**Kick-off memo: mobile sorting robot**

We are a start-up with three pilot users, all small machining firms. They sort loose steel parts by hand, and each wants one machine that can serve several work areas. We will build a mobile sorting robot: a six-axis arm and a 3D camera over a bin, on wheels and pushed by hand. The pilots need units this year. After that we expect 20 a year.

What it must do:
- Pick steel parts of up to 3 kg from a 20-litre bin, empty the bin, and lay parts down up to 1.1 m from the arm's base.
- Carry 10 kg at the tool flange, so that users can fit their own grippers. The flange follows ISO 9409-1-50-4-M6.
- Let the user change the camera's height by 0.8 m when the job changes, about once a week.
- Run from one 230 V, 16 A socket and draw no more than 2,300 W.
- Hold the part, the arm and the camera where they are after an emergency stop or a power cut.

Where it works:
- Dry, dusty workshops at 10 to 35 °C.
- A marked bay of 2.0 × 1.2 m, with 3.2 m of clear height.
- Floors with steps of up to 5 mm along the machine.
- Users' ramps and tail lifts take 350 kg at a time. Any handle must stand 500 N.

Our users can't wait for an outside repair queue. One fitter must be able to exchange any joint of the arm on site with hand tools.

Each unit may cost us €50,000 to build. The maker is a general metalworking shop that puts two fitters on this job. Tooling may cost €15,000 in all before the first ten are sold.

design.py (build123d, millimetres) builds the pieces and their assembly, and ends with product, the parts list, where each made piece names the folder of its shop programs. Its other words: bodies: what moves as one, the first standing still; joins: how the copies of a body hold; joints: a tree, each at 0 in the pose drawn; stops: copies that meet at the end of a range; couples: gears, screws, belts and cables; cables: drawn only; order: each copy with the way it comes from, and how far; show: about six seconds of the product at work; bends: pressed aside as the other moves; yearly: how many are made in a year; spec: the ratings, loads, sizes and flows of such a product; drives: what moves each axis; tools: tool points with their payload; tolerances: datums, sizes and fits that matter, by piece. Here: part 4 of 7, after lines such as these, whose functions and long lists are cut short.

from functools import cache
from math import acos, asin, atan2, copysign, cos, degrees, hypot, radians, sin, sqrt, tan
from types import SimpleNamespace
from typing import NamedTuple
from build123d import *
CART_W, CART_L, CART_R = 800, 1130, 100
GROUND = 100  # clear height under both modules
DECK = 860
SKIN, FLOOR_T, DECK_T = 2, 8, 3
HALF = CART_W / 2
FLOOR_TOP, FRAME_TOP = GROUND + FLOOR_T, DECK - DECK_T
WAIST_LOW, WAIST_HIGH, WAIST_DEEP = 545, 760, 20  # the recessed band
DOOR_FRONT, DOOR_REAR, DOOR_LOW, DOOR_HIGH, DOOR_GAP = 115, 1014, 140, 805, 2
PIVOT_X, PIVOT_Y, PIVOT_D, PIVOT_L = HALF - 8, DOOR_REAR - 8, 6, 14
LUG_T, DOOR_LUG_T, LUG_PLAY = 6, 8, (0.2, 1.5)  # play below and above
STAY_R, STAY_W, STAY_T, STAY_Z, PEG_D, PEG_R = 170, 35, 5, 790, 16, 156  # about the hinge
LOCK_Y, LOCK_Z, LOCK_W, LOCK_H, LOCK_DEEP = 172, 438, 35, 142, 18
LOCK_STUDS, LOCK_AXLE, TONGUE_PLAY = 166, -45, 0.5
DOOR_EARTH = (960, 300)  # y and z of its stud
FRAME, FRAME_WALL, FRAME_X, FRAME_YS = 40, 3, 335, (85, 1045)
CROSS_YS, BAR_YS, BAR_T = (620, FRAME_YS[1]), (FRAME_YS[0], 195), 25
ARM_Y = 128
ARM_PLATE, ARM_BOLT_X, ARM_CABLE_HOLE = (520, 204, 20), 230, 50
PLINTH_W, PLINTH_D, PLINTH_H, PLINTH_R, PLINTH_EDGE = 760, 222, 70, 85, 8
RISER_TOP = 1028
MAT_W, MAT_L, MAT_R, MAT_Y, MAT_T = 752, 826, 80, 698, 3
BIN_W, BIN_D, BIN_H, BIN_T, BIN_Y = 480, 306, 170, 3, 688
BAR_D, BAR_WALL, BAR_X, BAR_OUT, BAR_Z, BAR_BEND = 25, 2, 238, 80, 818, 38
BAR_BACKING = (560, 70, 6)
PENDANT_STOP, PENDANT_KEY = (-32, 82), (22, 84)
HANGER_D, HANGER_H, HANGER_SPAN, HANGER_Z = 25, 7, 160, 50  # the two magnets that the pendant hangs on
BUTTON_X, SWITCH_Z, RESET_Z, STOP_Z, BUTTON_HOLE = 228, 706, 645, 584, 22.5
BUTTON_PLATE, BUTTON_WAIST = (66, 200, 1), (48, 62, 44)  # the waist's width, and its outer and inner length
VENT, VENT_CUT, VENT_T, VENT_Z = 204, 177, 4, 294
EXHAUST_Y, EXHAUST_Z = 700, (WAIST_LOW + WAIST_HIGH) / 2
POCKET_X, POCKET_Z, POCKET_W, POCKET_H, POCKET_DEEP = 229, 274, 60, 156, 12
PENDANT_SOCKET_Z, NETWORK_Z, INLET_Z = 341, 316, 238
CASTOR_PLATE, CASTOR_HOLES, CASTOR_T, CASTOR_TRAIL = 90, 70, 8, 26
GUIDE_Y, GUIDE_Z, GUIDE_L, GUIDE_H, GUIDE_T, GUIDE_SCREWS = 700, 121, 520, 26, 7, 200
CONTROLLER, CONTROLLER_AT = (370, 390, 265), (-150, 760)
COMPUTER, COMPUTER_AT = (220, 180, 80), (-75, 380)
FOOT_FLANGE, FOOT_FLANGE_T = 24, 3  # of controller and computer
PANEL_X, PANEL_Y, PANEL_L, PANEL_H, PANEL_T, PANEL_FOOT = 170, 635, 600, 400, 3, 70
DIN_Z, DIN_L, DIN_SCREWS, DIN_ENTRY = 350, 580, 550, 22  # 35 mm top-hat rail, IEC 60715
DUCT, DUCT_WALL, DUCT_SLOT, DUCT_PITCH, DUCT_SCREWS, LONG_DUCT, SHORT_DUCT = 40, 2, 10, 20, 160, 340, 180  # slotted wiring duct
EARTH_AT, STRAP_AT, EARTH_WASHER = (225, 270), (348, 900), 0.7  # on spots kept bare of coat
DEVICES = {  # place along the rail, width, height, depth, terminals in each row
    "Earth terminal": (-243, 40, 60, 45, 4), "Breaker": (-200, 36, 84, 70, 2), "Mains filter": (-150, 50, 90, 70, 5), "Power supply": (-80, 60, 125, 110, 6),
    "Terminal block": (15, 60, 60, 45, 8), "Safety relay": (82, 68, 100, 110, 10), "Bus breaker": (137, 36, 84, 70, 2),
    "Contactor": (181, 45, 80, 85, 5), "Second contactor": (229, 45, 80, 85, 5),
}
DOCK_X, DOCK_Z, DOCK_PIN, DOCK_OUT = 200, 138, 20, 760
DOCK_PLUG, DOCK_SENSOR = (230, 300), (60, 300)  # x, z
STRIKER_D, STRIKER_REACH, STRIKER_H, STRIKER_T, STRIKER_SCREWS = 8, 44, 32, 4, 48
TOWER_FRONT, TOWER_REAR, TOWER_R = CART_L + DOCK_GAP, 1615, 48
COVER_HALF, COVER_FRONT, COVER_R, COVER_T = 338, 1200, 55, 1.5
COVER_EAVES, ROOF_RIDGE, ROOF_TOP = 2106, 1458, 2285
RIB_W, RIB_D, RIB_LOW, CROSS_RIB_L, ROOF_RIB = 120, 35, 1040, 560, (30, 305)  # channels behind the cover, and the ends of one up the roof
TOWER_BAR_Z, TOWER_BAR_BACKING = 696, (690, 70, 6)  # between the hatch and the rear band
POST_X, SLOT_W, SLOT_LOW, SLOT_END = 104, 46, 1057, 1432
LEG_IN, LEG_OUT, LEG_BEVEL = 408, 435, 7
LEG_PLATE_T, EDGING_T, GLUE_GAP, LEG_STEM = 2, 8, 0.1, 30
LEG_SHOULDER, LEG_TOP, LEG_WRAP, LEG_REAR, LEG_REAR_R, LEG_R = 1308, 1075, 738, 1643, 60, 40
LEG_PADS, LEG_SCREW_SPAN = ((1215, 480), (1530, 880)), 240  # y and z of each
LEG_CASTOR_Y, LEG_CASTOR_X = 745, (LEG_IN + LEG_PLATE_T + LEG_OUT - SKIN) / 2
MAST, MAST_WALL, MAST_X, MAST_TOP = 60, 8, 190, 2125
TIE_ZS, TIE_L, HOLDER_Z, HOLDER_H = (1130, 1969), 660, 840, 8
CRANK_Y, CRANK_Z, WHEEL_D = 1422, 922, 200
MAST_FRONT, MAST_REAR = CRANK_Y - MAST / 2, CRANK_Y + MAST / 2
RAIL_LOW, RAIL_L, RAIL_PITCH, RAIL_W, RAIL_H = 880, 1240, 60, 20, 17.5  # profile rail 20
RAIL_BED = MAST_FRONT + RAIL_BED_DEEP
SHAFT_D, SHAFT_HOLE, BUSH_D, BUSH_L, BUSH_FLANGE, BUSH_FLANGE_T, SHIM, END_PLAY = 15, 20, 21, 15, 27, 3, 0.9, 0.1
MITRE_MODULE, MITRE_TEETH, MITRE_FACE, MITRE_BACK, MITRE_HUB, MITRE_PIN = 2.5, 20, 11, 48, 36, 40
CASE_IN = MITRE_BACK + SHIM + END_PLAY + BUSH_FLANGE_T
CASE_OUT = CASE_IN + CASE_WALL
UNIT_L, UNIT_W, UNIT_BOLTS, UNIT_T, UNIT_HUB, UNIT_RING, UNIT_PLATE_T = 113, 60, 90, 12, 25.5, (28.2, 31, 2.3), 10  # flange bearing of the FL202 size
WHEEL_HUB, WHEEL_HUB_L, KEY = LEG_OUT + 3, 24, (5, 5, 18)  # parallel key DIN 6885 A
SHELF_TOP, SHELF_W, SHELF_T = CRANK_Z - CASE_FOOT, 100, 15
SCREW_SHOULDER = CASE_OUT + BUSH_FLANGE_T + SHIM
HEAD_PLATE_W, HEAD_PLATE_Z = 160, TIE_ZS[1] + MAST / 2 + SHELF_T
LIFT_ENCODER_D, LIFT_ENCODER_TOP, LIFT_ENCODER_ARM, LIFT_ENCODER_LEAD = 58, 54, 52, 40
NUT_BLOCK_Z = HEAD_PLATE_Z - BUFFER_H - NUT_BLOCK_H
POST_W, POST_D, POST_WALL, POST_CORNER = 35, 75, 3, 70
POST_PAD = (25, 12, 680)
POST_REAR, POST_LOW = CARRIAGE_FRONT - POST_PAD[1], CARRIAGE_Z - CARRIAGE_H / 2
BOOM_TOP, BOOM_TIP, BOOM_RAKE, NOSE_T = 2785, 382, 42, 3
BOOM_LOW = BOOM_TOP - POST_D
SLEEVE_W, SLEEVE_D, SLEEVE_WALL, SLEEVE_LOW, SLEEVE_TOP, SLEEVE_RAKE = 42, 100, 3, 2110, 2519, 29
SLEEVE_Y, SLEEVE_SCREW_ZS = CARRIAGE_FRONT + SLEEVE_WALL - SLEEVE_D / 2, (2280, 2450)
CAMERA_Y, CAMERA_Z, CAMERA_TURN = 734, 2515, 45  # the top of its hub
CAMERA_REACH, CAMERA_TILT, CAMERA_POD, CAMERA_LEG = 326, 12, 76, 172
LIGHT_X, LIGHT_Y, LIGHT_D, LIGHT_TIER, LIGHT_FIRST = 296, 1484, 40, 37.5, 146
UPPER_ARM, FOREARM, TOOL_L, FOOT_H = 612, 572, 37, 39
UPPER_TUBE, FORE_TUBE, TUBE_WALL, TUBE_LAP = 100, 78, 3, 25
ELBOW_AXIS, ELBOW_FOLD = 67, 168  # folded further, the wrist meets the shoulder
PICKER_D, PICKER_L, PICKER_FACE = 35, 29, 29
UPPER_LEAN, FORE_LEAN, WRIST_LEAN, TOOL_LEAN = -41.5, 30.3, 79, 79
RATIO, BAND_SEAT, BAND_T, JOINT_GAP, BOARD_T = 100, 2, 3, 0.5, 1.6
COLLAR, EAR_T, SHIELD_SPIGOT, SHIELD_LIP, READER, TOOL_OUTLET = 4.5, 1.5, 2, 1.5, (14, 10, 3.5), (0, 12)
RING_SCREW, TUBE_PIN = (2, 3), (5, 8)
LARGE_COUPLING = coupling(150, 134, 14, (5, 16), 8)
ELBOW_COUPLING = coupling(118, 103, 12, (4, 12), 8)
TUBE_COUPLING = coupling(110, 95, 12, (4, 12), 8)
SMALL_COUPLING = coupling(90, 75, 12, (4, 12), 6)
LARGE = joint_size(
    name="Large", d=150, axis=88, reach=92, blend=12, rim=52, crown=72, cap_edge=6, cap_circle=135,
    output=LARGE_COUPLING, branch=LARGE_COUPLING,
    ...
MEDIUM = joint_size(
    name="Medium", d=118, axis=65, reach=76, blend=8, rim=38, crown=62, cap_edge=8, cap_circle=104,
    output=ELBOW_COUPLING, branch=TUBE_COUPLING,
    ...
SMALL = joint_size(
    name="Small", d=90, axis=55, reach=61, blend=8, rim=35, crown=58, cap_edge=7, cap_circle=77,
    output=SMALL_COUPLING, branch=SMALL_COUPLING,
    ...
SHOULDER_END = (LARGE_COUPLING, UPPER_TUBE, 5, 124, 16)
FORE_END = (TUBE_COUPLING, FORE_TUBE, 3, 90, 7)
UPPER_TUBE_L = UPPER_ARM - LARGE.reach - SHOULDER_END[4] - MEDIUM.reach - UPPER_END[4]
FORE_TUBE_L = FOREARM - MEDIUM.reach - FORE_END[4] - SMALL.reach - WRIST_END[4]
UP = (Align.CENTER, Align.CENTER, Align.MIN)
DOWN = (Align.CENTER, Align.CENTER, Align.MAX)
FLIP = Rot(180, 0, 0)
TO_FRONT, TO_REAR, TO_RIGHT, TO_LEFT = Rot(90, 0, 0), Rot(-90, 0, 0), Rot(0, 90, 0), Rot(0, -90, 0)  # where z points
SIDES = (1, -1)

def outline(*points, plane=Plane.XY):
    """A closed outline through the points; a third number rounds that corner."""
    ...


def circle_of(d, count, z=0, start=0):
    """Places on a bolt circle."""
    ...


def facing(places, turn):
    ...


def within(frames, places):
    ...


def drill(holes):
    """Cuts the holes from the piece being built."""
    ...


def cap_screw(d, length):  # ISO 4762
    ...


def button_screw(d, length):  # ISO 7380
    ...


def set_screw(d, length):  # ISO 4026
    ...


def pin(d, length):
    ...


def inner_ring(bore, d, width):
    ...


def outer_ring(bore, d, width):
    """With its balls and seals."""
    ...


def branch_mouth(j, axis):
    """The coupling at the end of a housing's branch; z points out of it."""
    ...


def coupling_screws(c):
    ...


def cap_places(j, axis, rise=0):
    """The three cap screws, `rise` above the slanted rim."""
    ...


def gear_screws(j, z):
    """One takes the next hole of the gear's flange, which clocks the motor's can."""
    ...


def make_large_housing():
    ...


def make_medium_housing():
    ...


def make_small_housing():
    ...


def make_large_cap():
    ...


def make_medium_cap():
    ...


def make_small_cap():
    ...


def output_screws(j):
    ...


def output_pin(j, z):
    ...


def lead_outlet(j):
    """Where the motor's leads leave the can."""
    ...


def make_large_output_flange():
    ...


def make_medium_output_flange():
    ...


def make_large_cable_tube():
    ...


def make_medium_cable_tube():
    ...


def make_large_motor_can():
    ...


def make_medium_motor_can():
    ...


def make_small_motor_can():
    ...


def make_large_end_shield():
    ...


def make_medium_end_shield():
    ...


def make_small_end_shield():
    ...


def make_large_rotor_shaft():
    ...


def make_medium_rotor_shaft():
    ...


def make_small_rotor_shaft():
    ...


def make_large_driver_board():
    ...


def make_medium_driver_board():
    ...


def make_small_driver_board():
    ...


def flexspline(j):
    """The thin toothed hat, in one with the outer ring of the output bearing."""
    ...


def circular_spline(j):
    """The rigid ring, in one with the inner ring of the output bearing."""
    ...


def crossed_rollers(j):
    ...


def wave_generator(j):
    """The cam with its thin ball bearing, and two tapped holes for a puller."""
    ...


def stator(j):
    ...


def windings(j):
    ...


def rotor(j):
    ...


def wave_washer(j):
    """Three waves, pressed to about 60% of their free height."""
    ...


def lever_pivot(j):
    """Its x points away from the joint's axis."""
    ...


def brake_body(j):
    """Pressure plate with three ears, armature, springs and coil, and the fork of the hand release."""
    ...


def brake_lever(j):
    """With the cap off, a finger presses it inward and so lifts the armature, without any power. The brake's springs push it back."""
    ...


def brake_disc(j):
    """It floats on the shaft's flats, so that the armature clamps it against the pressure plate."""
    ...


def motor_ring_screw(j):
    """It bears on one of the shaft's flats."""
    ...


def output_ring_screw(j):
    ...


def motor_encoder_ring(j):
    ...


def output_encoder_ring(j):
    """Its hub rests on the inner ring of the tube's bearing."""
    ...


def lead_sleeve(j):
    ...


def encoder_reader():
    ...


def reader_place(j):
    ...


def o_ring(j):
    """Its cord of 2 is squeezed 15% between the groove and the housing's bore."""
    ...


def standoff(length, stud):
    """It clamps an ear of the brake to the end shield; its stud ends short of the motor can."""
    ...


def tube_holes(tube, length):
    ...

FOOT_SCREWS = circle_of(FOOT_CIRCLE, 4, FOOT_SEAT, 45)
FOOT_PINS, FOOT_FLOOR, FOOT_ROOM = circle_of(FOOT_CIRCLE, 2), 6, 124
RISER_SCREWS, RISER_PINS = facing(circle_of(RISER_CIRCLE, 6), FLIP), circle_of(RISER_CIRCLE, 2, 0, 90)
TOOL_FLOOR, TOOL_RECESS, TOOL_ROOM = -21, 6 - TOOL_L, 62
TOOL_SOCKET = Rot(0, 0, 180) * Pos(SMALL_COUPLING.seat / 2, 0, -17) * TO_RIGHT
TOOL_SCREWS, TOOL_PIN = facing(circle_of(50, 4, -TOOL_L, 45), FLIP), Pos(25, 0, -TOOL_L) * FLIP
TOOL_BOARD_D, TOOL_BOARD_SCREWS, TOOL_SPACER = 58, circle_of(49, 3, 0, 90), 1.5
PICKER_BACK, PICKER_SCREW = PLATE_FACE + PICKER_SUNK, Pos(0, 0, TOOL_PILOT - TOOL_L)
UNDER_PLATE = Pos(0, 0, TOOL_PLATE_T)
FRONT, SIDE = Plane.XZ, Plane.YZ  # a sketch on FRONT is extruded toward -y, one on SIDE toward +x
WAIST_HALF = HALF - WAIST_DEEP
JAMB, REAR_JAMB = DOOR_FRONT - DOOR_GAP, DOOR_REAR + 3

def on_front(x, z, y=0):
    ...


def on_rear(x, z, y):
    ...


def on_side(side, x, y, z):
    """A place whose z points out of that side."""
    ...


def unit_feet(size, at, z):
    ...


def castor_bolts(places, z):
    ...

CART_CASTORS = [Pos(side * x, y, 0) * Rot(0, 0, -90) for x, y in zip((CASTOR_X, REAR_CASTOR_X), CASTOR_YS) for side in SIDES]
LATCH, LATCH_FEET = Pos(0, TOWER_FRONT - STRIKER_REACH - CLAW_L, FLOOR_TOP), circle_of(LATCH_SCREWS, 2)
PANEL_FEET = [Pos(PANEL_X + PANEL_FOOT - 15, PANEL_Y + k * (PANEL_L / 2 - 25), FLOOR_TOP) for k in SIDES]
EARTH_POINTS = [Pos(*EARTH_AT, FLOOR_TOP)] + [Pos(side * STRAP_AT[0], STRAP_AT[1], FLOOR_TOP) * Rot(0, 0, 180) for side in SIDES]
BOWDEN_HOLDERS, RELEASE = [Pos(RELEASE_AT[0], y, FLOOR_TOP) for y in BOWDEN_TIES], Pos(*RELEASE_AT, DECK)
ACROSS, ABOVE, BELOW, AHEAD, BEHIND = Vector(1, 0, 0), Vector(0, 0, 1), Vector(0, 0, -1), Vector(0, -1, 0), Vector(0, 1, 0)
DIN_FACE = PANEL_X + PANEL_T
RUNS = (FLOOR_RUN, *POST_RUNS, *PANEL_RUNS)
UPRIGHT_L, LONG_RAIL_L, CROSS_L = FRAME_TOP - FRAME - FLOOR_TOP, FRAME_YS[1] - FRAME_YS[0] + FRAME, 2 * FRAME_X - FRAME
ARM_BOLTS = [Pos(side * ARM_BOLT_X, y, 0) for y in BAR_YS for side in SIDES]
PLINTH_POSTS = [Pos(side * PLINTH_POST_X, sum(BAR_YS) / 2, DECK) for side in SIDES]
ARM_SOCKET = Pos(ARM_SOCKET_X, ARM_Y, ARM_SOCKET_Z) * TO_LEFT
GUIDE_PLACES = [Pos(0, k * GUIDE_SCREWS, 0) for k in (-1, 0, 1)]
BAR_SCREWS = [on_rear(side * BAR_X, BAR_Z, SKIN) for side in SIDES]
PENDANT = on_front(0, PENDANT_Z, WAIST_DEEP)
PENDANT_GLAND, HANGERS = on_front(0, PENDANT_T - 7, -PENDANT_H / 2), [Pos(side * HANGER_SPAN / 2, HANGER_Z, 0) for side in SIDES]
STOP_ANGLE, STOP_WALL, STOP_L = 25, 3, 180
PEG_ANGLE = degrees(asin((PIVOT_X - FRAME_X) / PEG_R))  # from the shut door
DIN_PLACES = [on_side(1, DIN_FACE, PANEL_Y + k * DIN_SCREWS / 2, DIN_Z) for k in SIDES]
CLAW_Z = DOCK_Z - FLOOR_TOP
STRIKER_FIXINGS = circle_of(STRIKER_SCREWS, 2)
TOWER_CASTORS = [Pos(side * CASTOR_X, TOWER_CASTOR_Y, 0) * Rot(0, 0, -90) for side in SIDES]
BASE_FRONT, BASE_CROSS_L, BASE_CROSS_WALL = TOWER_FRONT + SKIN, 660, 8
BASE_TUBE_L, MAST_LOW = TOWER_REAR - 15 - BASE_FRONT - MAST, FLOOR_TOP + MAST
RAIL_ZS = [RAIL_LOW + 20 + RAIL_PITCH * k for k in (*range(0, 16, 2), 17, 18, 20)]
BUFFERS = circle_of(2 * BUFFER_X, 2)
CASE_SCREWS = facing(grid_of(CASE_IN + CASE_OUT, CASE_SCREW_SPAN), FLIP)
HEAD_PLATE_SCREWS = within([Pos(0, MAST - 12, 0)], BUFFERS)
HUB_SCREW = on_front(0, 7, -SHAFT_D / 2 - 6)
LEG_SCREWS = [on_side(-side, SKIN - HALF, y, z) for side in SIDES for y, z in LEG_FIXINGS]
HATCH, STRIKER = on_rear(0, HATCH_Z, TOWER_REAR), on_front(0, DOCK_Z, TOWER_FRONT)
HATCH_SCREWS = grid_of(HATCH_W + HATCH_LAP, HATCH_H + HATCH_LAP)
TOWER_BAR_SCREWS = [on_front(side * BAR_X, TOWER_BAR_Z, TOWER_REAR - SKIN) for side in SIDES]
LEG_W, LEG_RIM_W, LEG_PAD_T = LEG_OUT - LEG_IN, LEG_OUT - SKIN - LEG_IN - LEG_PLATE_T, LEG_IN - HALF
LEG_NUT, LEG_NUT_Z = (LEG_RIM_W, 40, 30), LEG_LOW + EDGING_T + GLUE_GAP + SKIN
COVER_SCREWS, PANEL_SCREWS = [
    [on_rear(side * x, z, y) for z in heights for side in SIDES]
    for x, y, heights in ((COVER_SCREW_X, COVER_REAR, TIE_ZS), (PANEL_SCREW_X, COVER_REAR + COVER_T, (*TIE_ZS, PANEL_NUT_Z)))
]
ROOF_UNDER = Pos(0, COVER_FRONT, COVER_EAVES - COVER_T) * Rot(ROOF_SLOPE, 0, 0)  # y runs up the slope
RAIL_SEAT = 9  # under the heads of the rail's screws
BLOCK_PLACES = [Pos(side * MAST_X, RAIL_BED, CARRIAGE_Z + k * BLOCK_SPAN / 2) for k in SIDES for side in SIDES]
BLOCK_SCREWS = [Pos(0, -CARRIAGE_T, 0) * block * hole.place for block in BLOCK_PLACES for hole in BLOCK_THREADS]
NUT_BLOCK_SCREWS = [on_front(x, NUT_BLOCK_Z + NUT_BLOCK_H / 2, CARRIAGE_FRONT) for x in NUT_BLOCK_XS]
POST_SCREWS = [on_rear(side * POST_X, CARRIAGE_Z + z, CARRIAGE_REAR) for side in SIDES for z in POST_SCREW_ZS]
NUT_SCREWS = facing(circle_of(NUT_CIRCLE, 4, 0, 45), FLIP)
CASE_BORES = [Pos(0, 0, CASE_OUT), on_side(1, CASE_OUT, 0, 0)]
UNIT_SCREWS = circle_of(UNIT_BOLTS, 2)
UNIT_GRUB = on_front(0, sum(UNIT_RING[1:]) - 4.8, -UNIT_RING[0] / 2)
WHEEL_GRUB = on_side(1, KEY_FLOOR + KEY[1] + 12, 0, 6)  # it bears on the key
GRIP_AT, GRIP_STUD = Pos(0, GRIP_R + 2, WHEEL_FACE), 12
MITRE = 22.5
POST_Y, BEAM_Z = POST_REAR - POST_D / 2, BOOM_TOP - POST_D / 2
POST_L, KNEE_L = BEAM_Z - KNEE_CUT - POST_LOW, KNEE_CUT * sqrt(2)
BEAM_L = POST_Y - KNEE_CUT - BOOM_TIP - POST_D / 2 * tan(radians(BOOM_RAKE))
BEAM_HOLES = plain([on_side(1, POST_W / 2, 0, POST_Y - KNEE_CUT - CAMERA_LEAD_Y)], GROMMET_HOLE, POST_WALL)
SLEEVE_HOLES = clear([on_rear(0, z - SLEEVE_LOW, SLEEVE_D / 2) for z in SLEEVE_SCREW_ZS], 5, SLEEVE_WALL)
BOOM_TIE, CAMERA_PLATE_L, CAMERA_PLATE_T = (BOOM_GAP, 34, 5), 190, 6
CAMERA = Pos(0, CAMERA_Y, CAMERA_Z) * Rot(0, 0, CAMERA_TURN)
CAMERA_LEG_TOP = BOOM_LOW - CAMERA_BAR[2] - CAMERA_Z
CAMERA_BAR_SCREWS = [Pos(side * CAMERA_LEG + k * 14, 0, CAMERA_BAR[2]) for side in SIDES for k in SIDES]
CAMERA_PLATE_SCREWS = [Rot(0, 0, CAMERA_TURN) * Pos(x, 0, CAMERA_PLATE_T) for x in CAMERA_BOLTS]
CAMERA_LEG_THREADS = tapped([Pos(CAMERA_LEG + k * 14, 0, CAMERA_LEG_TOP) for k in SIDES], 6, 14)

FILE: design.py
def camera_leg():
    with BuildPart() as leg:
        web = (112, 0), (150, 0), (160, 30), (160, 80), (CAMERA_LEG + 52, 88), (CAMERA_LEG + 52, 100), (146, 100), (112, 62)
        extrude(outline(*web, plane=FRONT), amount=26, both=True)
        with BuildSketch(FRONT.offset(26)):
            Polygon((122, 10), (143, 10), (150, 32), (150, 86), (122, 58), align=None)
            with Locations((136, 44)):  # a rib across the pocket
                Rectangle(30, 5, mode=Mode.SUBTRACT)
            with Locations((CAMERA_LEG + 10, 93), (CAMERA_LEG + 34, 93)):  # windows in its arm
                Rectangle(18, 7)
        extrude(amount=-16, mode=Mode.SUBTRACT)
        with Locations((CAMERA_LEG, 0, 100)):
            Box(50, 34, CAMERA_LEG_TOP - 100, align=UP)
        drill(CAMERA_LEG_THREADS)
    return leg.part


def camera_head():
    """An outrigger along x, and the camera that leans in at its end."""
    root, lean = 61 * sqrt(2), Pos(CAMERA_REACH, 0, 4) * Rot(0, CAMERA_TILT, 0)
    with BuildPart() as head:
        arm = (root - 18, -16), (CAMERA_REACH - 110, -16), (CAMERA_REACH - 30, -2), (CAMERA_REACH - 30, -74), (CAMERA_REACH - 70, -64), (root - 18, -64)
        extrude(outline(*arm, plane=FRONT), amount=18, both=True)
        with Locations(Rot(0, 0, 45)):
            Box(122, 122, 200, mode=Mode.SUBTRACT)
        with BuildSketch(Plane(lean)):
            add(outline((0, -CAMERA_POD / 2 + 1), (0, CAMERA_POD / 2 - 1), (-84, 20, 12), (-84, -20, 12)))
        extrude(amount=-26)
        with Locations(lean):
            Cylinder(CAMERA_POD / 2, 112, align=DOWN)
            Cylinder(CAMERA_POD / 2 - 3, 126, align=DOWN)
        with BuildSketch(Plane(lean).offset(-28)):  # the seam under the pod's lid
            Circle(CAMERA_POD / 2)
            Circle(CAMERA_POD / 2 - 1, mode=Mode.SUBTRACT)
        extrude(amount=-1.5, mode=Mode.SUBTRACT)
        with Locations(lean * Pos(CAMERA_POD / 2, 0, -102) * TO_RIGHT):  # the screw of the lens hood
            Cylinder(6, 6, mode=Mode.SUBTRACT)
            Cylinder(4, 3, align=DOWN)
        with Locations((CAMERA_REACH - 80, 0, -40)):  # the pod's clamp round the outrigger
            Box(24, 42, 58)
            with Locations(*[on_rear(0, z, y) for z in (-12, 12) for y in (-21, 21)]):
                Cylinder(4, 6, mode=Mode.SUBTRACT)
        with Locations(lean * Pos(0, 0, -126)):  # the lens
            Cylinder(CAMERA_POD / 2 - 10, 8, align=UP, mode=Mode.SUBTRACT)
    return head.part


# ---------------------------------------------------------------- where the pieces stand
HERE = [Location()]


def leaning(angle):
    return Vector(0, sin(radians(angle)), cos(radians(angle)))


def frame(origin, x, z):
    return Location(Plane(origin, x_dir=x, z_dir=z))


def axis_of(place):
    return Plane(place).z_dir


def arm_joint(name, size, number, housing, output, carrier, driven):
    """A joint: the frames of its housing and of its output, and the links that carry each."""
    return SimpleNamespace(name=name, size=size, number=number, housing=housing, output=output, carrier=carrier, driven=driven)


UPPER_WAY, FORE_WAY, WRIST_WAY = leaning(UPPER_LEAN), leaning(FORE_LEAN), leaning(WRIST_LEAN)
TOOL_WAY = ACROSS * cos(radians(TOOL_LEAN)) + WRIST_WAY.cross(ACROSS) * sin(radians(TOOL_LEAN))
FOOT = Pos(0, ARM_Y, RISER_TOP)
BASE_JOINT = FOOT * Pos(0, 0, FOOT_H)
BASE_MOUTH = BASE_JOINT * branch_mouth(LARGE, LARGE.axis)
SHOULDER_JOINT = frame(BASE_MOUTH.position, UPPER_WAY, ACROSS)
SHOULDER_MOUTH = SHOULDER_JOINT * branch_mouth(LARGE, LARGE.axis)
ELBOW_JOINT = frame(BASE_MOUTH.position + ACROSS * (LARGE.axis - MEDIUM.axis) + UPPER_WAY * UPPER_ARM, -UPPER_WAY, ACROSS)
ELBOW_MOUTH = ELBOW_JOINT * branch_mouth(MEDIUM, MEDIUM.axis)
ELBOW = frame(ELBOW_JOINT.position, FORE_WAY, -ACROSS)
FORE_MOUTH = ELBOW * branch_mouth(MEDIUM, ELBOW_AXIS)
WRIST_BRANCH = branch_mouth(SMALL, SMALL.axis)
WRIST_1 = frame(ELBOW.position + ACROSS * (SMALL.axis - ELBOW_AXIS) + FORE_WAY * FOREARM, -FORE_WAY, -ACROSS)
WRIST_2 = frame(WRIST_1.position + ACROSS * SMALL.reach + WRIST_WAY * SMALL.axis, -ACROSS, -WRIST_WAY)
WRIST_3 = frame(WRIST_2.position + WRIST_WAY * SMALL.reach + TOOL_WAY * SMALL.axis, -WRIST_WAY, -TOOL_WAY)
TOOL_POINT = WRIST_3.position + TOOL_WAY * (PICKER_L - PICKER_BACK)

ARM = [
    arm_joint("base", LARGE, 0, BASE_JOINT, BASE_JOINT, "shoulder link", "cart"),
    arm_joint("shoulder", LARGE, 1, SHOULDER_JOINT, BASE_MOUTH, "upper arm", "shoulder link"),
    arm_joint("elbow", MEDIUM, 0, ELBOW_JOINT, ELBOW * FLIP, "upper arm", "forearm"),
    arm_joint("wrist 1", SMALL, 0, WRIST_1, WRIST_2 * WRIST_BRANCH, "forearm", "first wrist link"),
    arm_joint("wrist 2", SMALL, 1, WRIST_2, WRIST_3 * WRIST_BRANCH, "first wrist link", "second wrist link"),
    arm_joint("wrist 3", SMALL, 2, WRIST_3, WRIST_3, "second wrist link", "tool"),
]


def housing_parts(j):
    """What stands still in a joint, in the frame of its housing."""
    bearings = [Pos(0, 0, j.front_bearing), Pos(0, 0, j.rear_bearing)]
    return {
        **dict.fromkeys(("housing", "motor can", "end shield", "flexspline", "output bearing rollers", "stator", "windings", "wave washer", "brake"), HERE),
        "bearing outer ring": bearings, "lead sleeve": [lead_outlet(j)], "gear screw": gear_screws(j, j.gear_front),
        "shield screw": circle_of(j.can_circle, 3, j.brake, 60),
        "standoff": circle_of(j.can_circle, 3, j.brake + EAR_T), "driver board": [Pos(0, 0, j.board)], "encoder reader": [reader_place(j)],
        "board screw": circle_of(j.can_circle, 3, j.board + BOARD_T), "cap": [Pos(0, 0, j.axis)], "cap screw": cap_places(j, j.axis, 3),
    }


def rotor_parts(j):
    spinning = dict.fromkeys(("rotor shaft", "rotor", "wave generator", "brake disc", "motor encoder ring"), HERE)
    rear = {"tube bearing outer ring": [Pos(0, 0, j.tube_bearing_at)], "motor ring screw": [motor_ring_screw(j)]}
    return {**spinning, "bearing inner ring": housing_parts(j)["bearing outer ring"], **rear}


def lever_parts(j):
    return {"brake lever": [lever_pivot(j)]}


def flange_parts(j):
    turning = dict.fromkeys(("circular spline", "output flange", "cable tube"), HERE)
    return {**turning, "wiper ring": [Pos(0, 0, 2.3)], "output screw": output_screws(j), "output pin": [output_pin(j, -j.web)]}


def tube_parts(j):
    """On the cable tube's far end. The ring's screw faces the low side of the housing's rim."""
    return {"output encoder ring": HERE, "output ring screw": [output_ring_screw(j)], "tube bearing inner ring": [Pos(0, 0, j.tube_bearing_at)]}


def output_parts(j):
    return flange_parts(j) | tube_parts(j)


AT = {}
for a in ARM:
    for origin, parts in ((a.housing, housing_parts(a.size) | rotor_parts(a.size) | lever_parts(a.size) | tube_parts(a.size)), (a.output, flange_parts(a.size))):
        for part, places in parts.items():
            AT.setdefault(f"{a.size.name} {part}", []).extend(within([origin], places))

SMALL_SOCKETS = [WRIST_1 * WRIST_BRANCH, WRIST_2 * WRIST_BRANCH, WRIST_3 * WRIST_BRANCH]
AT |= {
    "Arm foot": [FOOT], "Arm gland": [FOOT * FLIP], "Foot screw": within([FOOT], FOOT_SCREWS), "Foot pin": within([FOOT * Pos(0, 0, -11.8)], FOOT_PINS),
    "Large band": [BASE_JOINT, BASE_MOUTH, SHOULDER_MOUTH], "Tube band": [ELBOW_MOUTH, FORE_MOUTH], "Elbow band": [ELBOW * FLIP], "Small band": SMALL_SOCKETS,
    "Large coupling screw": within([BASE_JOINT, BASE_MOUTH, SHOULDER_MOUTH], coupling_screws(LARGE_COUPLING)),
    "Tube coupling screw": within([ELBOW_MOUTH, FORE_MOUTH], coupling_screws(TUBE_COUPLING)),
    "Elbow coupling screw": within([ELBOW * FLIP], coupling_screws(ELBOW_COUPLING)),
    "Small coupling screw": within(SMALL_SOCKETS + [WRIST_3], coupling_screws(SMALL_COUPLING)),
    "Shoulder tube end": [SHOULDER_MOUTH], "Upper arm tube": [SHOULDER_MOUTH * Pos(0, 0, SHOULDER_END[4])], "Upper tube end": [ELBOW_MOUTH],
    "Forearm tube end": [FORE_MOUTH], "Forearm tube": [FORE_MOUTH * Pos(0, 0, FORE_END[4])], "Wrist tube end": SMALL_SOCKETS[:1],
    "Elbow housing": [ELBOW], "Tool flange": [WRIST_3], "Tool socket": [WRIST_3 * TOOL_SOCKET],
    "Picking magnet": [WRIST_3 * Pos(0, 0, PICKER_BACK)], "Picking magnet screw": [WRIST_3 * PICKER_SCREW],
    "Tool plate": [WRIST_3], "Tool plate screw": within([WRIST_3], facing(TOOL_SCREWS, UNDER_PLATE)), "Tool plug": [WRIST_3 * TOOL_SOCKET],
    "Tool pin": [WRIST_3 * TOOL_PIN * UNDER_PLATE * FLIP], "Tool board": [WRIST_3 * Pos(0, 0, TOOL_FLOOR + TOOL_SPACER)],
    "Tool board spacer": within([WRIST_3 * Pos(0, 0, TOOL_FLOOR)], TOOL_BOARD_SCREWS),
    "Tool board screw": within([WRIST_3 * Pos(0, 0, TOOL_FLOOR + TOOL_SPACER + BOARD_T)], TOOL_BOARD_SCREWS),
}
AT["Tube pin"] = [
    AT[tube][0] * hole.place * Pos(0, 0, -TUBE_PIN[1] - 0.1)
    for tube, sizes in (("Upper arm tube", (UPPER_TUBE, UPPER_TUBE_L)), ("Forearm tube", (FORE_TUBE, FORE_TUBE_L))) for hole in tube_holes(*sizes)
]
AT["Medium cap"].append(ELBOW * Pos(0, 0, ELBOW_AXIS))
AT["Medium cap screw"] += within([ELBOW], cap_places(MEDIUM, ELBOW_AXIS, 3))


def slabs(outer, t):
    """A flat piece of thickness t on the right and on the left, with its outer face at ±outer."""
    return [Pos(outer - t, 0, 0), Pos(-outer, 0, 0)]


def upright_on_side(side, x, y, z):
    return frame((side * x, y, z), (0, side, 0), (side, 0, 0))


def behind(places, depth):
    """The places of screws or nuts that come from behind a panel."""
    return facing(places, Pos(0, 0, -depth) * FLIP)


def lugs(*heights):
    return [Pos(side * PIVOT_X, PIVOT_Y, z) * Rot(0, 0, 90 - 90 * side) for side in SIDES for z in heights]


SILL, LINTEL = DOOR_LOW - DOOR_GAP, DOOR_HIGH + DOOR_GAP
LOCKS = [upright_on_side(side, HALF - SKIN, LOCK_Y, LOCK_Z) for side in SIDES]
LOCK_STUD_PLACES = within(LOCKS, [Pos(0, k * LOCK_STUDS / 2, 0) for k in SIDES])
EARTH_STUDS = [upright_on_side(side, HALF - SKIN, *DOOR_EARTH) for side in SIDES]
FILTERS = [on_front(0, VENT_Z), upright_on_side(-1, WAIST_HALF, EXHAUST_Y, EXHAUST_Z)]
MAIN_SWITCH, RESET_BUTTON, STOP_BUTTON = [on_front(BUTTON_X, z, WAIST_DEEP - BUTTON_PLATE[2]) for z in (SWITCH_Z, RESET_Z, STOP_Z)]
PENDANT_SOCKET, NETWORK, INLET = [on_front(POCKET_X, z, SKIN + POCKET_DEEP) for z in (PENDANT_SOCKET_Z, NETWORK_Z, INLET_Z)]
PENDANT_PLUG = PENDANT_SOCKET * Rot(0, 0, 180)
DOCK_SOCKET_AT, DOCK_PLUG_AT, DOCK_SWITCH_AT = on_rear(*DOCK_PLUG, CART_L), on_front(*DOCK_PLUG, TOWER_FRONT), on_rear(*DOCK_SENSOR, CART_L)
GUIDES = [on_side(side, HALF, GUIDE_Y, GUIDE_Z) for side in SIDES]
RISER, LIGHT = Pos(0, ARM_Y, DECK + ARM_PLATE[2]), Pos(LIGHT_X, LIGHT_Y, ROOF_TOP)
CASTORS = CART_CASTORS + TOWER_CASTORS
DUCTS = {
    name: [place for run in RUNS for place, length in zip(run.places, run.lengths) if length == size]
    for name, size in (("Long duct", LONG_DUCT), ("Short duct", SHORT_DUCT))
}

CART_AT = {
    **dict.fromkeys(("Cart floor", "Deck", "Front skin", "Top band", "Rear skin", "Waist band", "Upper ledge", "Lower ledge", "Electrical panel"), HERE),
    **dict.fromkeys(("Push bar backing", "Socket plate", "Duct post"), HERE),
    **DUCTS,
    **{f"{name} lid": places for name, places in DUCTS.items()},
    "Duct screw": [screw * Pos(0, 0, DUCT_WALL) for run in RUNS for screw in run.screws],
    **dict.fromkeys(("Arm socket", "Arm plug"), [ARM_SOCKET]),
    "Frame upright": [Pos(side * FRAME_X, y, FLOOR_TOP) for y in FRAME_YS for side in SIDES],
    "Frame side": [Pos(side * FRAME_X, FRAME_YS[0] - FRAME / 2, FRAME_TOP - FRAME / 2) * TO_REAR for side in SIDES],
    "Frame cross tube": [Pos(-CROSS_L / 2, y, FRAME_TOP - FRAME / 2) * TO_RIGHT for y in CROSS_YS],
    "Arm bar": [Pos(0, y, FRAME_TOP - BAR_T / 2) for y in BAR_YS],
    "Pocket wall": [on_rear(POCKET_X, POCKET_Z, SKIN)],
    "Pocket back": [on_front(POCKET_X, POCKET_Z, SKIN + POCKET_DEEP)],
    "Frame lug": lugs(SILL - LUG_T, LINTEL),
    "Door stop": [Pos(side * (HALF - SKIN), JAMB + STOP_ANGLE / 2, 240) * Rot(180, 90 + 90 * side, 0) for side in SIDES],
    "Door stay": [Pos(side * PIVOT_X, PIVOT_Y, STAY_Z) * Rot(0, 90 - 90 * side, 0) for side in SIDES],
    "Stay peg": [Pos(side * FRAME_X, PIVOT_Y - PEG_R * cos(radians(PEG_ANGLE)), STAY_Z - STAY_T) for side in SIDES],
    "Hinge pin": lugs(SILL - LUG_T, LINTEL + LUG_T - PIVOT_L),
    "Dock bush": [on_rear(side * DOCK_X, DOCK_Z, CART_L) for side in SIDES],
    "Door leaf": slabs(HALF, SKIN),
    "Recess rim": slabs(HALF - SKIN, WAIST_DEEP - SKIN),
    "Door lug": lugs(SILL + LUG_PLAY[0], LINTEL - LUG_PLAY[1] - DOOR_LUG_T),
    "Right recess panel": slabs(WAIST_HALF, SKIN)[:1],
    "Left recess panel": slabs(WAIST_HALF, SKIN)[1:],
    "Door lock": LOCKS,
    "Lock tongue": [lock * Pos(0, LOCK_AXLE, 0) * Rot(0, 0, 90 + 90 * side) for lock, side in zip(LOCKS, SIDES)],
    "Lock stud": behind(LOCK_STUD_PLACES, -SKIN),
    "Lock nut": behind(LOCK_STUD_PLACES, 2),
    "Earth stud": behind(EARTH_STUDS, -SKIN),
    "Door earth lug": behind(EARTH_STUDS, 0),
    "Earth nut": behind(EARTH_STUDS, 1),
    "Castor plate": CASTORS,
    "Castor": CASTORS,
    "Castor bolt": castor_bolts(CASTORS, GROUND - CASTOR_T),
    "Arm plate": [Pos(0, ARM_Y, DECK)],
    "Arm plate screw": within([Pos(0, 0, DECK + ARM_PLATE[2])], ARM_BOLTS),
    "Riser": [RISER],
    "Riser screw": within([Pos(0, ARM_Y, DECK)], RISER_SCREWS),
    "Riser pin": within([RISER * Pos(0, 0, -12)], RISER_PINS),
    "Plinth skirt": [Pos(0, ARM_Y, DECK)],
    "Plinth top": [Pos(0, ARM_Y, DECK + PLINTH_H)],
    "Plinth post": PLINTH_POSTS,
    "Plinth screw": behind(PLINTH_POSTS, DECK_T),
    "Mat": [Pos(0, MAT_Y, DECK)],
    "Mat border": [Pos(0, MAT_Y, DECK)],
    "Bin trough": [Pos(0, BIN_Y, DECK + MAT_T)],
    "Bin end": [Pos(side * (BIN_W - BIN_T) / 2, BIN_Y, DECK + MAT_T) for side in SIDES],
    "Push bar": [Pos(0, 0, BAR_Z), Pos(0, TOWER_REAR, TOWER_BAR_Z) * Rot(0, 0, 180)],  # the second one is the tower's
    "Push bar rose": [on_front(side * BAR_X, BAR_Z) for side in SIDES] + [on_rear(side * BAR_X, TOWER_BAR_Z, TOWER_REAR) for side in SIDES],
    "Push bar screw": facing(BAR_SCREWS + TOWER_BAR_SCREWS, Pos(0, 0, BAR_BACKING[2])),
    "Dock guide": GUIDES,
    "Guide screw": within(GUIDES, facing(GUIDE_PLACES, Pos(0, 0, GUIDE_T - 0.5))),
    "Guide nut": behind(within(GUIDES, GUIDE_PLACES), SKIN),
    **dict.fromkeys(("Pendant", "Pendant screen bed", "Pendant screen"), [PENDANT]),
    "Pendant stop button": [PENDANT * Pos(*PENDANT_STOP)],
    "Pendant power button": [PENDANT * Pos(*PENDANT_KEY)],
    "Pendant magnet": within([PENDANT], HANGERS),
    "Pendant screw": within([PENDANT * Pos(0, 0, HANGER_H)], HANGERS),
    "Pendant nut": behind(within([PENDANT], HANGERS), SKIN),
    "Pendant socket": [PENDANT_SOCKET],
    "Pendant socket nut": behind([PENDANT_SOCKET], SKIN),
    "Pendant plug": [PENDANT_PLUG],
    "Main switch": [MAIN_SWITCH],
    "Main switch knob": [MAIN_SWITCH],
    "Reset button": [RESET_BUTTON],
    "Reset button cap": [RESET_BUTTON],
    "Emergency stop button": [STOP_BUTTON],
    "Emergency stop head": [STOP_BUTTON],
    "Network socket": [NETWORK],
    "Mains inlet": [INLET],
    "Button plate": [on_front(BUTTON_X, RESET_Z, WAIST_DEEP)],
    "Panel nut": behind([MAIN_SWITCH, RESET_BUTTON, STOP_BUTTON], SKIN + BUTTON_PLATE[2]) + behind([NETWORK], SKIN) + behind([LIGHT], COVER_T),
    **dict.fromkeys(("Dock socket", "Dock socket insert"), [DOCK_SOCKET_AT]),
    "Dock socket nut": behind([DOCK_SOCKET_AT], SKIN),
    "Socket nut": behind([INLET, DOCK_PLUG_AT], SKIN) + behind([ARM_SOCKET], PANEL_T),
    "Dock switch": [DOCK_SWITCH_AT],
    "Dock switch nut": behind([DOCK_SWITCH_AT], SKIN),
    "Dock latch": [LATCH],
    "Dock claw": [LATCH * Pos(0, 0, CLAW_Z)],
    "Latch screw": within([LATCH * Pos(0, 0, FOOT_FLANGE_T)], LATCH_FEET),
    **dict.fromkeys(("Release sleeve", "Release knob"), [RELEASE]),
    "Release nut": behind([RELEASE], DECK_T),
    "Bowden holder": BOWDEN_HOLDERS,
    **dict.fromkeys(("Inlet grille", "Inlet filter mat", "Fan"), FILTERS[:1]),
    **dict.fromkeys(("Outlet grille", "Outlet filter mat"), FILTERS[1:]),
    "Arm controller": [Pos(*CONTROLLER_AT, FLOOR_TOP)],
    "Vision computer": [Pos(*COMPUTER_AT, FLOOR_TOP)],
    "Floor screw": unit_feet(CONTROLLER, CONTROLLER_AT, FLOOR_TOP + FOOT_FLANGE_T) + unit_feet(COMPUTER, COMPUTER_AT, FLOOR_TOP + FOOT_FLANGE_T)
    + facing(PANEL_FEET, Pos(0, 0, PANEL_T)) + facing(EARTH_POINTS, Pos(0, 0, 1 + 2 * EARTH_WASHER)),
    "Earth lug": facing(EARTH_POINTS, Pos(0, 0, EARTH_WASHER)),
    "Earth washer": EARTH_POINTS + facing(EARTH_POINTS, Pos(0, 0, EARTH_WASHER + 1)),
    "Device rail": [Pos(DIN_FACE, PANEL_Y, DIN_Z)],
    "Device rail screw": facing(DIN_PLACES, Pos(0, 0, 1)),
    "Device rail nut": behind(DIN_PLACES, PANEL_T),
    **{name: [Pos(DIN_FACE, PANEL_Y + sizes[0], DIN_Z)] for name, sizes in DEVICES.items()},
}

APEX = Pos(0, CRANK_Y, CRANK_Z)
CRANK, SCREW = APEX * TO_RIGHT, APEX * Rot(0, 0, 180 / MITRE_TEETH)
SHELF, HEAD_PLATE, NUT_BLOCK = [Pos(0, CRANK_Y, z) for z in (SHELF_TOP, HEAD_PLATE_Z, NUT_BLOCK_Z)]
LIFT_ENCODER, UNIT = HEAD_PLATE * Pos(0, 0, SHELF_T), CRANK * Pos(0, 0, HALF - SKIN - UNIT_PLATE_T) * Rot(0, 0, 90) * FLIP
LEG_CASTORS = [Pos(side * LEG_CASTOR_X, LEG_CASTOR_Y, 0) * Rot(0, 0, 90 - 90 * side) for side in SIDES]
RAILS = [Pos(side * MAST_X, RAIL_BED, RAIL_LOW) for side in SIDES]
HOLDERS = [on_side(1, MAST / 2 + side * MAST_X, CRANK_Y, HOLDER_Z) * Rot(0, 0, turn) for side, turn in zip(SIDES, (90, 0))]

TOWER_AT = {
    **dict.fromkeys(("Tower floor", "Lower housing", "Housing lid", "Right leg skin", "Left leg skin", "Tower cover", "Tower roof", "Rear panel"), HERE),
    "Base cross tube": [Pos(-BASE_CROSS_L / 2, BASE_FRONT + MAST / 2, DOCK_Z) * TO_RIGHT],
    "Base tube": [Pos(side * MAST_X, BASE_FRONT + MAST, DOCK_Z) * TO_REAR for side in SIDES],
    "Mast": [Pos(side * MAST_X, CRANK_Y, MAST_LOW) for side in SIDES],
    "Mast tie": [Pos(-TIE_L / 2, MAST_REAR + MAST / 2, z) * TO_RIGHT for z in TIE_ZS],
    "Shelf": [SHELF],
    "Crank bearing plate": [UNIT],
    "Cover rib": [Pos(0, COVER_FRONT + COVER_T, RIB_LOW)],
    "Cross rib": [Pos(-CROSS_RIB_L / 2, COVER_FRONT + COVER_T, RIB_LOW - RIB_W / 2) * TO_RIGHT],
    "Roof rib": [ROOF_UNDER * Pos(0, ROOF_RIB[0], 0) * TO_REAR],
    "Dock pin": [on_front(side * DOCK_X, DOCK_Z, TOWER_FRONT) for side in SIDES],
    "Dock plug": [DOCK_PLUG_AT],
    "Leg plate": slabs(LEG_IN + LEG_PLATE_T, LEG_PLATE_T),
    "Leg rim": slabs(LEG_OUT - SKIN, LEG_RIM_W),
    "Leg edging": slabs(LEG_OUT, LEG_W),
    "Leg pad": within(slabs(LEG_IN, LEG_PAD_T), [Pos(0, *at) for at in LEG_PADS]),
    "Leg screw": LEG_SCREWS,
    "Tower bar backing": HERE,
    "Hatch": [HATCH],
    "Hatch nut": behind(within([HATCH], HATCH_SCREWS), SKIN),
    "Hatch screw": within([HATCH * Pos(0, 0, COVER_T)], HATCH_SCREWS),
    "Dock striker": [STRIKER],
    "Striker screw": within([STRIKER * Pos(0, 0, STRIKER_T)], STRIKER_FIXINGS),
    "Cable holder": HOLDERS,
    "Band lip": [Pos(0, 0, z) * Rot(0, 90 - 90 * side, 0) for side in SIDES for z in (LEG_TOP - SKIN / 2, LEG_WRAP + SKIN / 2)],
    "Leg nut": facing(LEG_CASTORS, Pos(0, 0, LEG_NUT_Z)),
    "Leg castor": LEG_CASTORS,
    "Lift rail": RAILS,
    "Rail screw": [on_front(side * MAST_X, z, RAIL_BED - RAIL_SEAT) for side in SIDES for z in RAIL_ZS],
    "Gear case": [APEX],
    "Case washer": within([SHELF * Pos(0, 0, -SHELF_T)], CASE_SCREWS),
    "Case screw": within([SHELF * Pos(0, 0, -SHELF_T - 1.6)], CASE_SCREWS),
    "Bush": within([APEX, CRANK], [Pos(0, 0, CASE_IN) * FLIP, Pos(0, 0, CASE_OUT)]) + [HEAD_PLATE * Pos(0, 0, SHELF_T)],
    "Crank bearing": [UNIT],
    "Crank bearing screw": within([UNIT * Pos(0, 0, UNIT_T)], UNIT_SCREWS),
    "Head pad": [HEAD_PLATE],
    "Head plate": [HEAD_PLATE],
    "Head plate screw": within([HEAD_PLATE * Pos(0, 0, SHELF_T)], HEAD_PLATE_SCREWS),
    "Lift encoder": [LIFT_ENCODER],
    "Lift encoder screw": [LIFT_ENCODER * Pos(0, LIFT_ENCODER_ARM, 1)],
    "Buffer": within([APEX * CASE_BORES[0], HEAD_PLATE * FLIP], BUFFERS),
    "Slot lip": [Pos(side * POST_X, 0, 0) for side in SIDES],
    "Cover screw": COVER_SCREWS,
    "Rear panel screw": PANEL_SCREWS,
    "Rear panel nut": behind(PANEL_SCREWS[4:], 2 * COVER_T),
    "Stack light": [LIGHT],
    "Stack light collar": [LIGHT],
    **{f"{colour} lamp": [LIGHT * Pos(0, 0, LIGHT_FIRST + k * LIGHT_TIER)] for k, colour in enumerate(("Green", "Blue", "Amber"))},
}

WHEEL = CRANK * Pos(0, 0, WHEEL_HUB)
DRIVE_AT = {
    "Lead screw": [SCREW],
    "Lift encoder hub": [LIFT_ENCODER],
    "Hub screw": [LIFT_ENCODER * HUB_SCREW],
    "Mitre gear": [SCREW, CRANK],
    "Gear pin": [gear * on_front(0, MITRE_PIN, MITRE_HUB / 2 - 0.5) for gear in (SCREW, CRANK)],
    "Gear shim": facing([SCREW, CRANK], Pos(0, 0, MITRE_BACK)),
    "Screw shim": [SCREW * Pos(0, 0, SCREW_SHOULDER - SHIM)],
    "Crank bearing ring": [UNIT],
    "Crank bearing grub": [UNIT * UNIT_GRUB * Pos(0, 0, (SHAFT_D - 0.04 - UNIT_RING[0]) / 2 + 6)],
    "Wheel grub": [WHEEL * WHEEL_GRUB],
    "Crank shaft": [CRANK],
    "Wheel key": [CRANK],
    "Wheel hub": [WHEEL],
    "Handwheel": [WHEEL],
    "Handwheel grip": [WHEEL * GRIP_AT],
    "Wheel washer": [WHEEL * Pos(0, 0, WHEEL_HUB_L)],
    "Wheel screw": [WHEEL * Pos(0, 0, WHEEL_HUB_L + 2)],
}

POSTS = [Pos(side * POST_X, POST_Y, POST_LOW) for side in SIDES]
KNEES = facing(POSTS, Pos(0, 0, POST_L) * Rot(2 * MITRE, 0, 0))
BEAMS = facing(KNEES, Pos(0, 0, KNEE_L) * Rot(2 * MITRE, 0, 0))
SLEEVES = [Pos(side * POST_X, SLEEVE_Y, SLEEVE_LOW) for side in SIDES]
CAMERA_BAR_AT = CAMERA * Pos(0, 0, CAMERA_LEG_TOP)
LIFT_AT = {
    "Rail block": BLOCK_PLACES,
    "Carriage plate": HERE,
    "Block screw": BLOCK_SCREWS,
    "Nut block": [NUT_BLOCK],
    "Nut block screw": NUT_BLOCK_SCREWS,
    "Lead nut": [NUT_BLOCK],
    "Lead nut screw": within([NUT_BLOCK * Pos(0, 0, -10)], NUT_SCREWS),
    "Post": POSTS,
    "Post knee": KNEES,
    "Right beam": BEAMS[:1],
    "Left beam": BEAMS[1:],
    "Post screw": POST_SCREWS,
    "Boom grommet": [BEAMS[1] * BEAM_HOLES[0].place],
    "Post pad": facing(POSTS, Pos(0, (POST_D + POST_PAD[1]) / 2, 0)),
    "Post sleeve": SLEEVES,
    "Sleeve screw": within(SLEEVES, [h.place for h in SLEEVE_HOLES]),
    "Boom nose": [Pos(POST_X, 0, 0) * BEAMS[1] * Pos(0, 0, BEAM_L) * Rot(BOOM_RAKE, 0, 0)],
    "Boom tie": [Pos(0, BOOM_TIP + 6 + BOOM_TIE[1] / 2, BOOM_TOP)],
    "Camera plate": [Pos(0, CAMERA_Y, BOOM_LOW)],
    "Camera plate screw": within([Pos(0, CAMERA_Y, BOOM_LOW)], CAMERA_PLATE_SCREWS),
    "Camera bar": [CAMERA_BAR_AT],
    "Camera screw": within([CAMERA_BAR_AT * Pos(0, 0, -0.2)], CAMERA_BAR_SCREWS),
    "Projector": [CAMERA],
    "Camera hub": [CAMERA],
    "Camera leg": within([CAMERA], circle_of(0, 2)),
    "Camera head": within([CAMERA], circle_of(0, 4, 0, CAMERA_TURN)),
}
AT |= CART_AT | TOWER_AT | DRIVE_AT | LIFT_AT


def each(piece, places):
    return [place * piece for place in places]


if __name__ == "__main__":
    assembly = Compound(children=[
        *each(make_large_housing(), AT["Large housing"]),  # Large housing
        *each(make_large_motor_can(), AT["Large motor can"]),  # Large motor can
        *each(make_large_end_shield(), AT["Large end shield"]),  # Large end shield
        *each(flexspline(LARGE), AT["Large flexspline"]),  # Large flexspline
        *each(crossed_rollers(LARGE), AT["Large output bearing rollers"]),  # Large output bearing rollers
        *each(stator(LARGE), AT["Large stator"]),  # Large stator
        *each(windings(LARGE), AT["Large windings"]),  # Large windings
        *each(wave_washer(LARGE), AT["Large wave washer"]),  # Large wave washer
        *each(brake_body(LARGE), AT["Large brake"]),  # Large brake
        *each(brake_lever(LARGE), AT["Large brake lever"]),  # Large brake lever
        *each(outer_ring(*LARGE.bearing), AT["Large bearing outer ring"]),  # Large bearing outer ring
        *each(lead_sleeve(LARGE), AT["Large lead sleeve"]),  # Large lead sleeve
        *each(cap_screw(*LARGE.gear_screw), AT["Large gear screw"]),  # Large gear screw
        *each(cap_screw(3, 12), AT["Large shield screw"]),  # Large shield screw
        *each(standoff(LARGE.standoff, LARGE.stud), AT["Large standoff"]),  # Large standoff
        *each(make_large_driver_board(), AT["Large driver board"]),  # Large driver board
        *each(encoder_reader(), AT["Large encoder reader"]),  # Large encoder reader
        *each(button_screw(3, 6), AT["Large board screw"]),  # Large board screw
        *each(make_large_cap(), AT["Large cap"]),  # Large cap
        *each(button_screw(3, 10), AT["Large cap screw"]),  # Large cap screw
        *each(make_large_rotor_shaft(), AT["Large rotor shaft"]),  # Large rotor shaft
        *each(rotor(LARGE), AT["Large rotor"]),  # Large rotor
        *each(wave_generator(LARGE), AT["Large wave generator"]),  # Large wave generator
        *each(brake_disc(LARGE), AT["Large brake disc"]),  # Large brake disc
        *each(motor_encoder_ring(LARGE), AT["Large motor encoder ring"]),  # Large motor encoder ring
        *each(inner_ring(*LARGE.bearing), AT["Large bearing inner ring"]),  # Large bearing inner ring
        *each(circular_spline(LARGE), AT["Large circular spline"]),  # Large circular spline
        *each(make_large_output_flange(), AT["Large output flange"]),  # Large output flange
        *each(make_large_cable_tube(), AT["Large cable tube"]),  # Large cable tube
        *each(output_encoder_ring(LARGE), AT["Large output encoder ring"]),  # Large output encoder ring
        *each(o_ring(LARGE), AT["Large wiper ring"]),  # Large wiper ring
        *each(cap_screw(*LARGE.out_screw), AT["Large output screw"]),  # Large output screw
        *each(pin(LARGE.out_screw[0], 2 * LARGE.web), AT["Large output pin"]),  # Large output pin
        *each(outer_ring(*LARGE.tube_bearing), AT["Large tube bearing outer ring"]),  # Large tube bearing outer ring
        *each(inner_ring(*LARGE.tube_bearing), AT["Large tube bearing inner ring"]),  # Large tube bearing inner ring
        *each(set_screw(*RING_SCREW), AT["Large motor ring screw"]),  # Large motor ring screw
        *each(set_screw(*RING_SCREW), AT["Large output ring screw"]),  # Large output ring screw
        AT["Medium housing"][0] * make_medium_housing(),  # Medium housing-1
        AT["Medium motor can"][0] * make_medium_motor_can(),  # Medium motor can-1
        AT["Medium end shield"][0] * make_medium_end_shield(),  # Medium end shield-1
        AT["Medium flexspline"][0] * flexspline(MEDIUM),  # Medium flexspline-1
        AT["Medium output bearing rollers"][0] * crossed_rollers(MEDIUM),  # Medium output bearing rollers-1
        AT["Medium stator"][0] * stator(MEDIUM),  # Medium stator-1
        AT["Medium windings"][0] * windings(MEDIUM),  # Medium windings-1
        AT["Medium wave washer"][0] * wave_washer(MEDIUM),  # Medium wave washer-1
        AT["Medium brake"][0] * brake_body(MEDIUM),  # Medium brake-1
        AT["Medium brake lever"][0] * brake_lever(MEDIUM),  # Medium brake lever-1
        *each(outer_ring(*MEDIUM.bearing), AT["Medium bearing outer ring"]),  # Medium bearing outer ring
        AT["Medium lead sleeve"][0] * lead_sleeve(MEDIUM),  # Medium lead sleeve-1
        *each(cap_screw(*MEDIUM.gear_screw), AT["Medium gear screw"]),  # Medium gear screw
        *each(cap_screw(3, 12), AT["Medium shield screw"]),  # Medium shield screw
        *each(standoff(MEDIUM.standoff, MEDIUM.stud), AT["Medium standoff"]),  # Medium standoff
        AT["Medium driver board"][0] * make_medium_driver_board(),  # Medium driver board-1
        AT["Medium encoder reader"][0] * encoder_reader(),  # Medium encoder reader-1
        *each(button_screw(3, 6), AT["Medium board screw"]),  # Medium board screw
        *each(make_medium_cap(), AT["Medium cap"]),  # Medium cap
        *each(button_screw(3, 10), AT["Medium cap screw"]),  # Medium cap screw
        AT["Medium rotor shaft"][0] * make_medium_rotor_shaft(),  # Medium rotor shaft-1
        AT["Medium rotor"][0] * rotor(MEDIUM),  # Medium rotor-1
        AT["Medium wave generator"][0] * wave_generator(MEDIUM),  # Medium wave generator-1
        AT["Medium brake disc"][0] * brake_disc(MEDIUM),  # Medium brake disc-1
        AT["Medium motor encoder ring"][0] * motor_encoder_ring(MEDIUM),  # Medium motor encoder ring-1
        *each(inner_ring(*MEDIUM.bearing), AT["Medium bearing inner ring"]),  # Medium bearing inner ring
        AT["Medium circular spline"][0] * circular_spline(MEDIUM),  # Medium circular spline-1
        AT["Medium output flange"][0] * make_medium_output_flange(),  # Medium output flange-1
        AT["Medium cable tube"][0] * make_medium_cable_tube(),  # Medium cable tube-1
        AT["Medium output encoder ring"][0] * output_encoder_ring(MEDIUM),  # Medium output encoder ring-1
        AT["Medium wiper ring"][0] * o_ring(MEDIUM),  # Medium wiper ring-1
        *each(cap_screw(*MEDIUM.out_screw), AT["Medium output screw"]),  # Medium output screw
        AT["Medium output pin"][0] * pin(MEDIUM.out_screw[0], 2 * MEDIUM.web),  # Medium output pin-1
        AT["Medium tube bearing outer ring"][0] * outer_ring(*MEDIUM.tube_bearing),  # Medium tube bearing outer ring-1
        AT["Medium tube bearing inner ring"][0] * inner_ring(*MEDIUM.tube_bearing),  # Medium tube bearing inner ring-1
        AT["Medium motor ring screw"][0] * set_screw(*RING_SCREW),  # Medium motor ring screw-1
        AT["Medium output ring screw"][0] * set_screw(*RING_SCREW),  # Medium output ring screw-1
        *each(make_small_housing(), AT["Small housing"]),  # Small housing
        *each(make_small_motor_can(), AT["Small motor can"]),  # Small motor can
        *each(make_small_end_shield(), AT["Small end shield"]),  # Small end shield
        *each(flexspline(SMALL), AT["Small flexspline"]),  # Small flexspline
        *each(crossed_rollers(SMALL), AT["Small output bearing rollers"]),  # Small output bearing rollers
        *each(stator(SMALL), AT["Small stator"]),  # Small stator
        *each(windings(SMALL), AT["Small windings"]),  # Small windings
        *each(wave_washer(SMALL), AT["Small wave washer"]),  # Small wave washer
        *each(brake_body(SMALL), AT["Small brake"]),  # Small brake
        *each(brake_lever(SMALL), AT["Small brake lever"]),  # Small brake lever
        *each(outer_ring(*SMALL.bearing), AT["Small bearing outer ring"]),  # Small bearing outer ring
        *each(lead_sleeve(SMALL), AT["Small lead sleeve"]),  # Small lead sleeve
        *each(cap_screw(*SMALL.gear_screw), AT["Small gear screw"]),  # Small gear screw
        *each(cap_screw(3, 12), AT["Small shield screw"]),  # Small shield screw
        *each(standoff(SMALL.standoff, SMALL.stud), AT["Small standoff"]),  # Small standoff
        *each(make_small_driver_board(), AT["Small driver board"]),  # Small driver board
        *each(encoder_reader(), AT["Small encoder reader"]),  # Small encoder reader
        *each(button_screw(3, 6), AT["Small board screw"]),  # Small board screw
        *each(make_small_cap(), AT["Small cap"]),  # Small cap
        *each(button_screw(3, 10), AT["Small cap screw"]),  # Small cap screw
        *each(make_small_rotor_shaft(), AT["Small rotor shaft"]),  # Small rotor shaft
        *each(rotor(SMALL), AT["Small rotor"]),  # Small rotor
        *each(wave_generator(SMALL), AT["Small wave generator"]),  # Small wave generator
        *each(brake_disc(SMALL), AT["Small brake disc"]),  # Small brake disc
        *each(motor_encoder_ring(SMALL), AT["Small motor encoder ring"]),  # Small motor encoder ring
        *each(inner_ring(*SMALL.bearing), AT["Small bearing inner ring"]),  # Small bearing inner ring
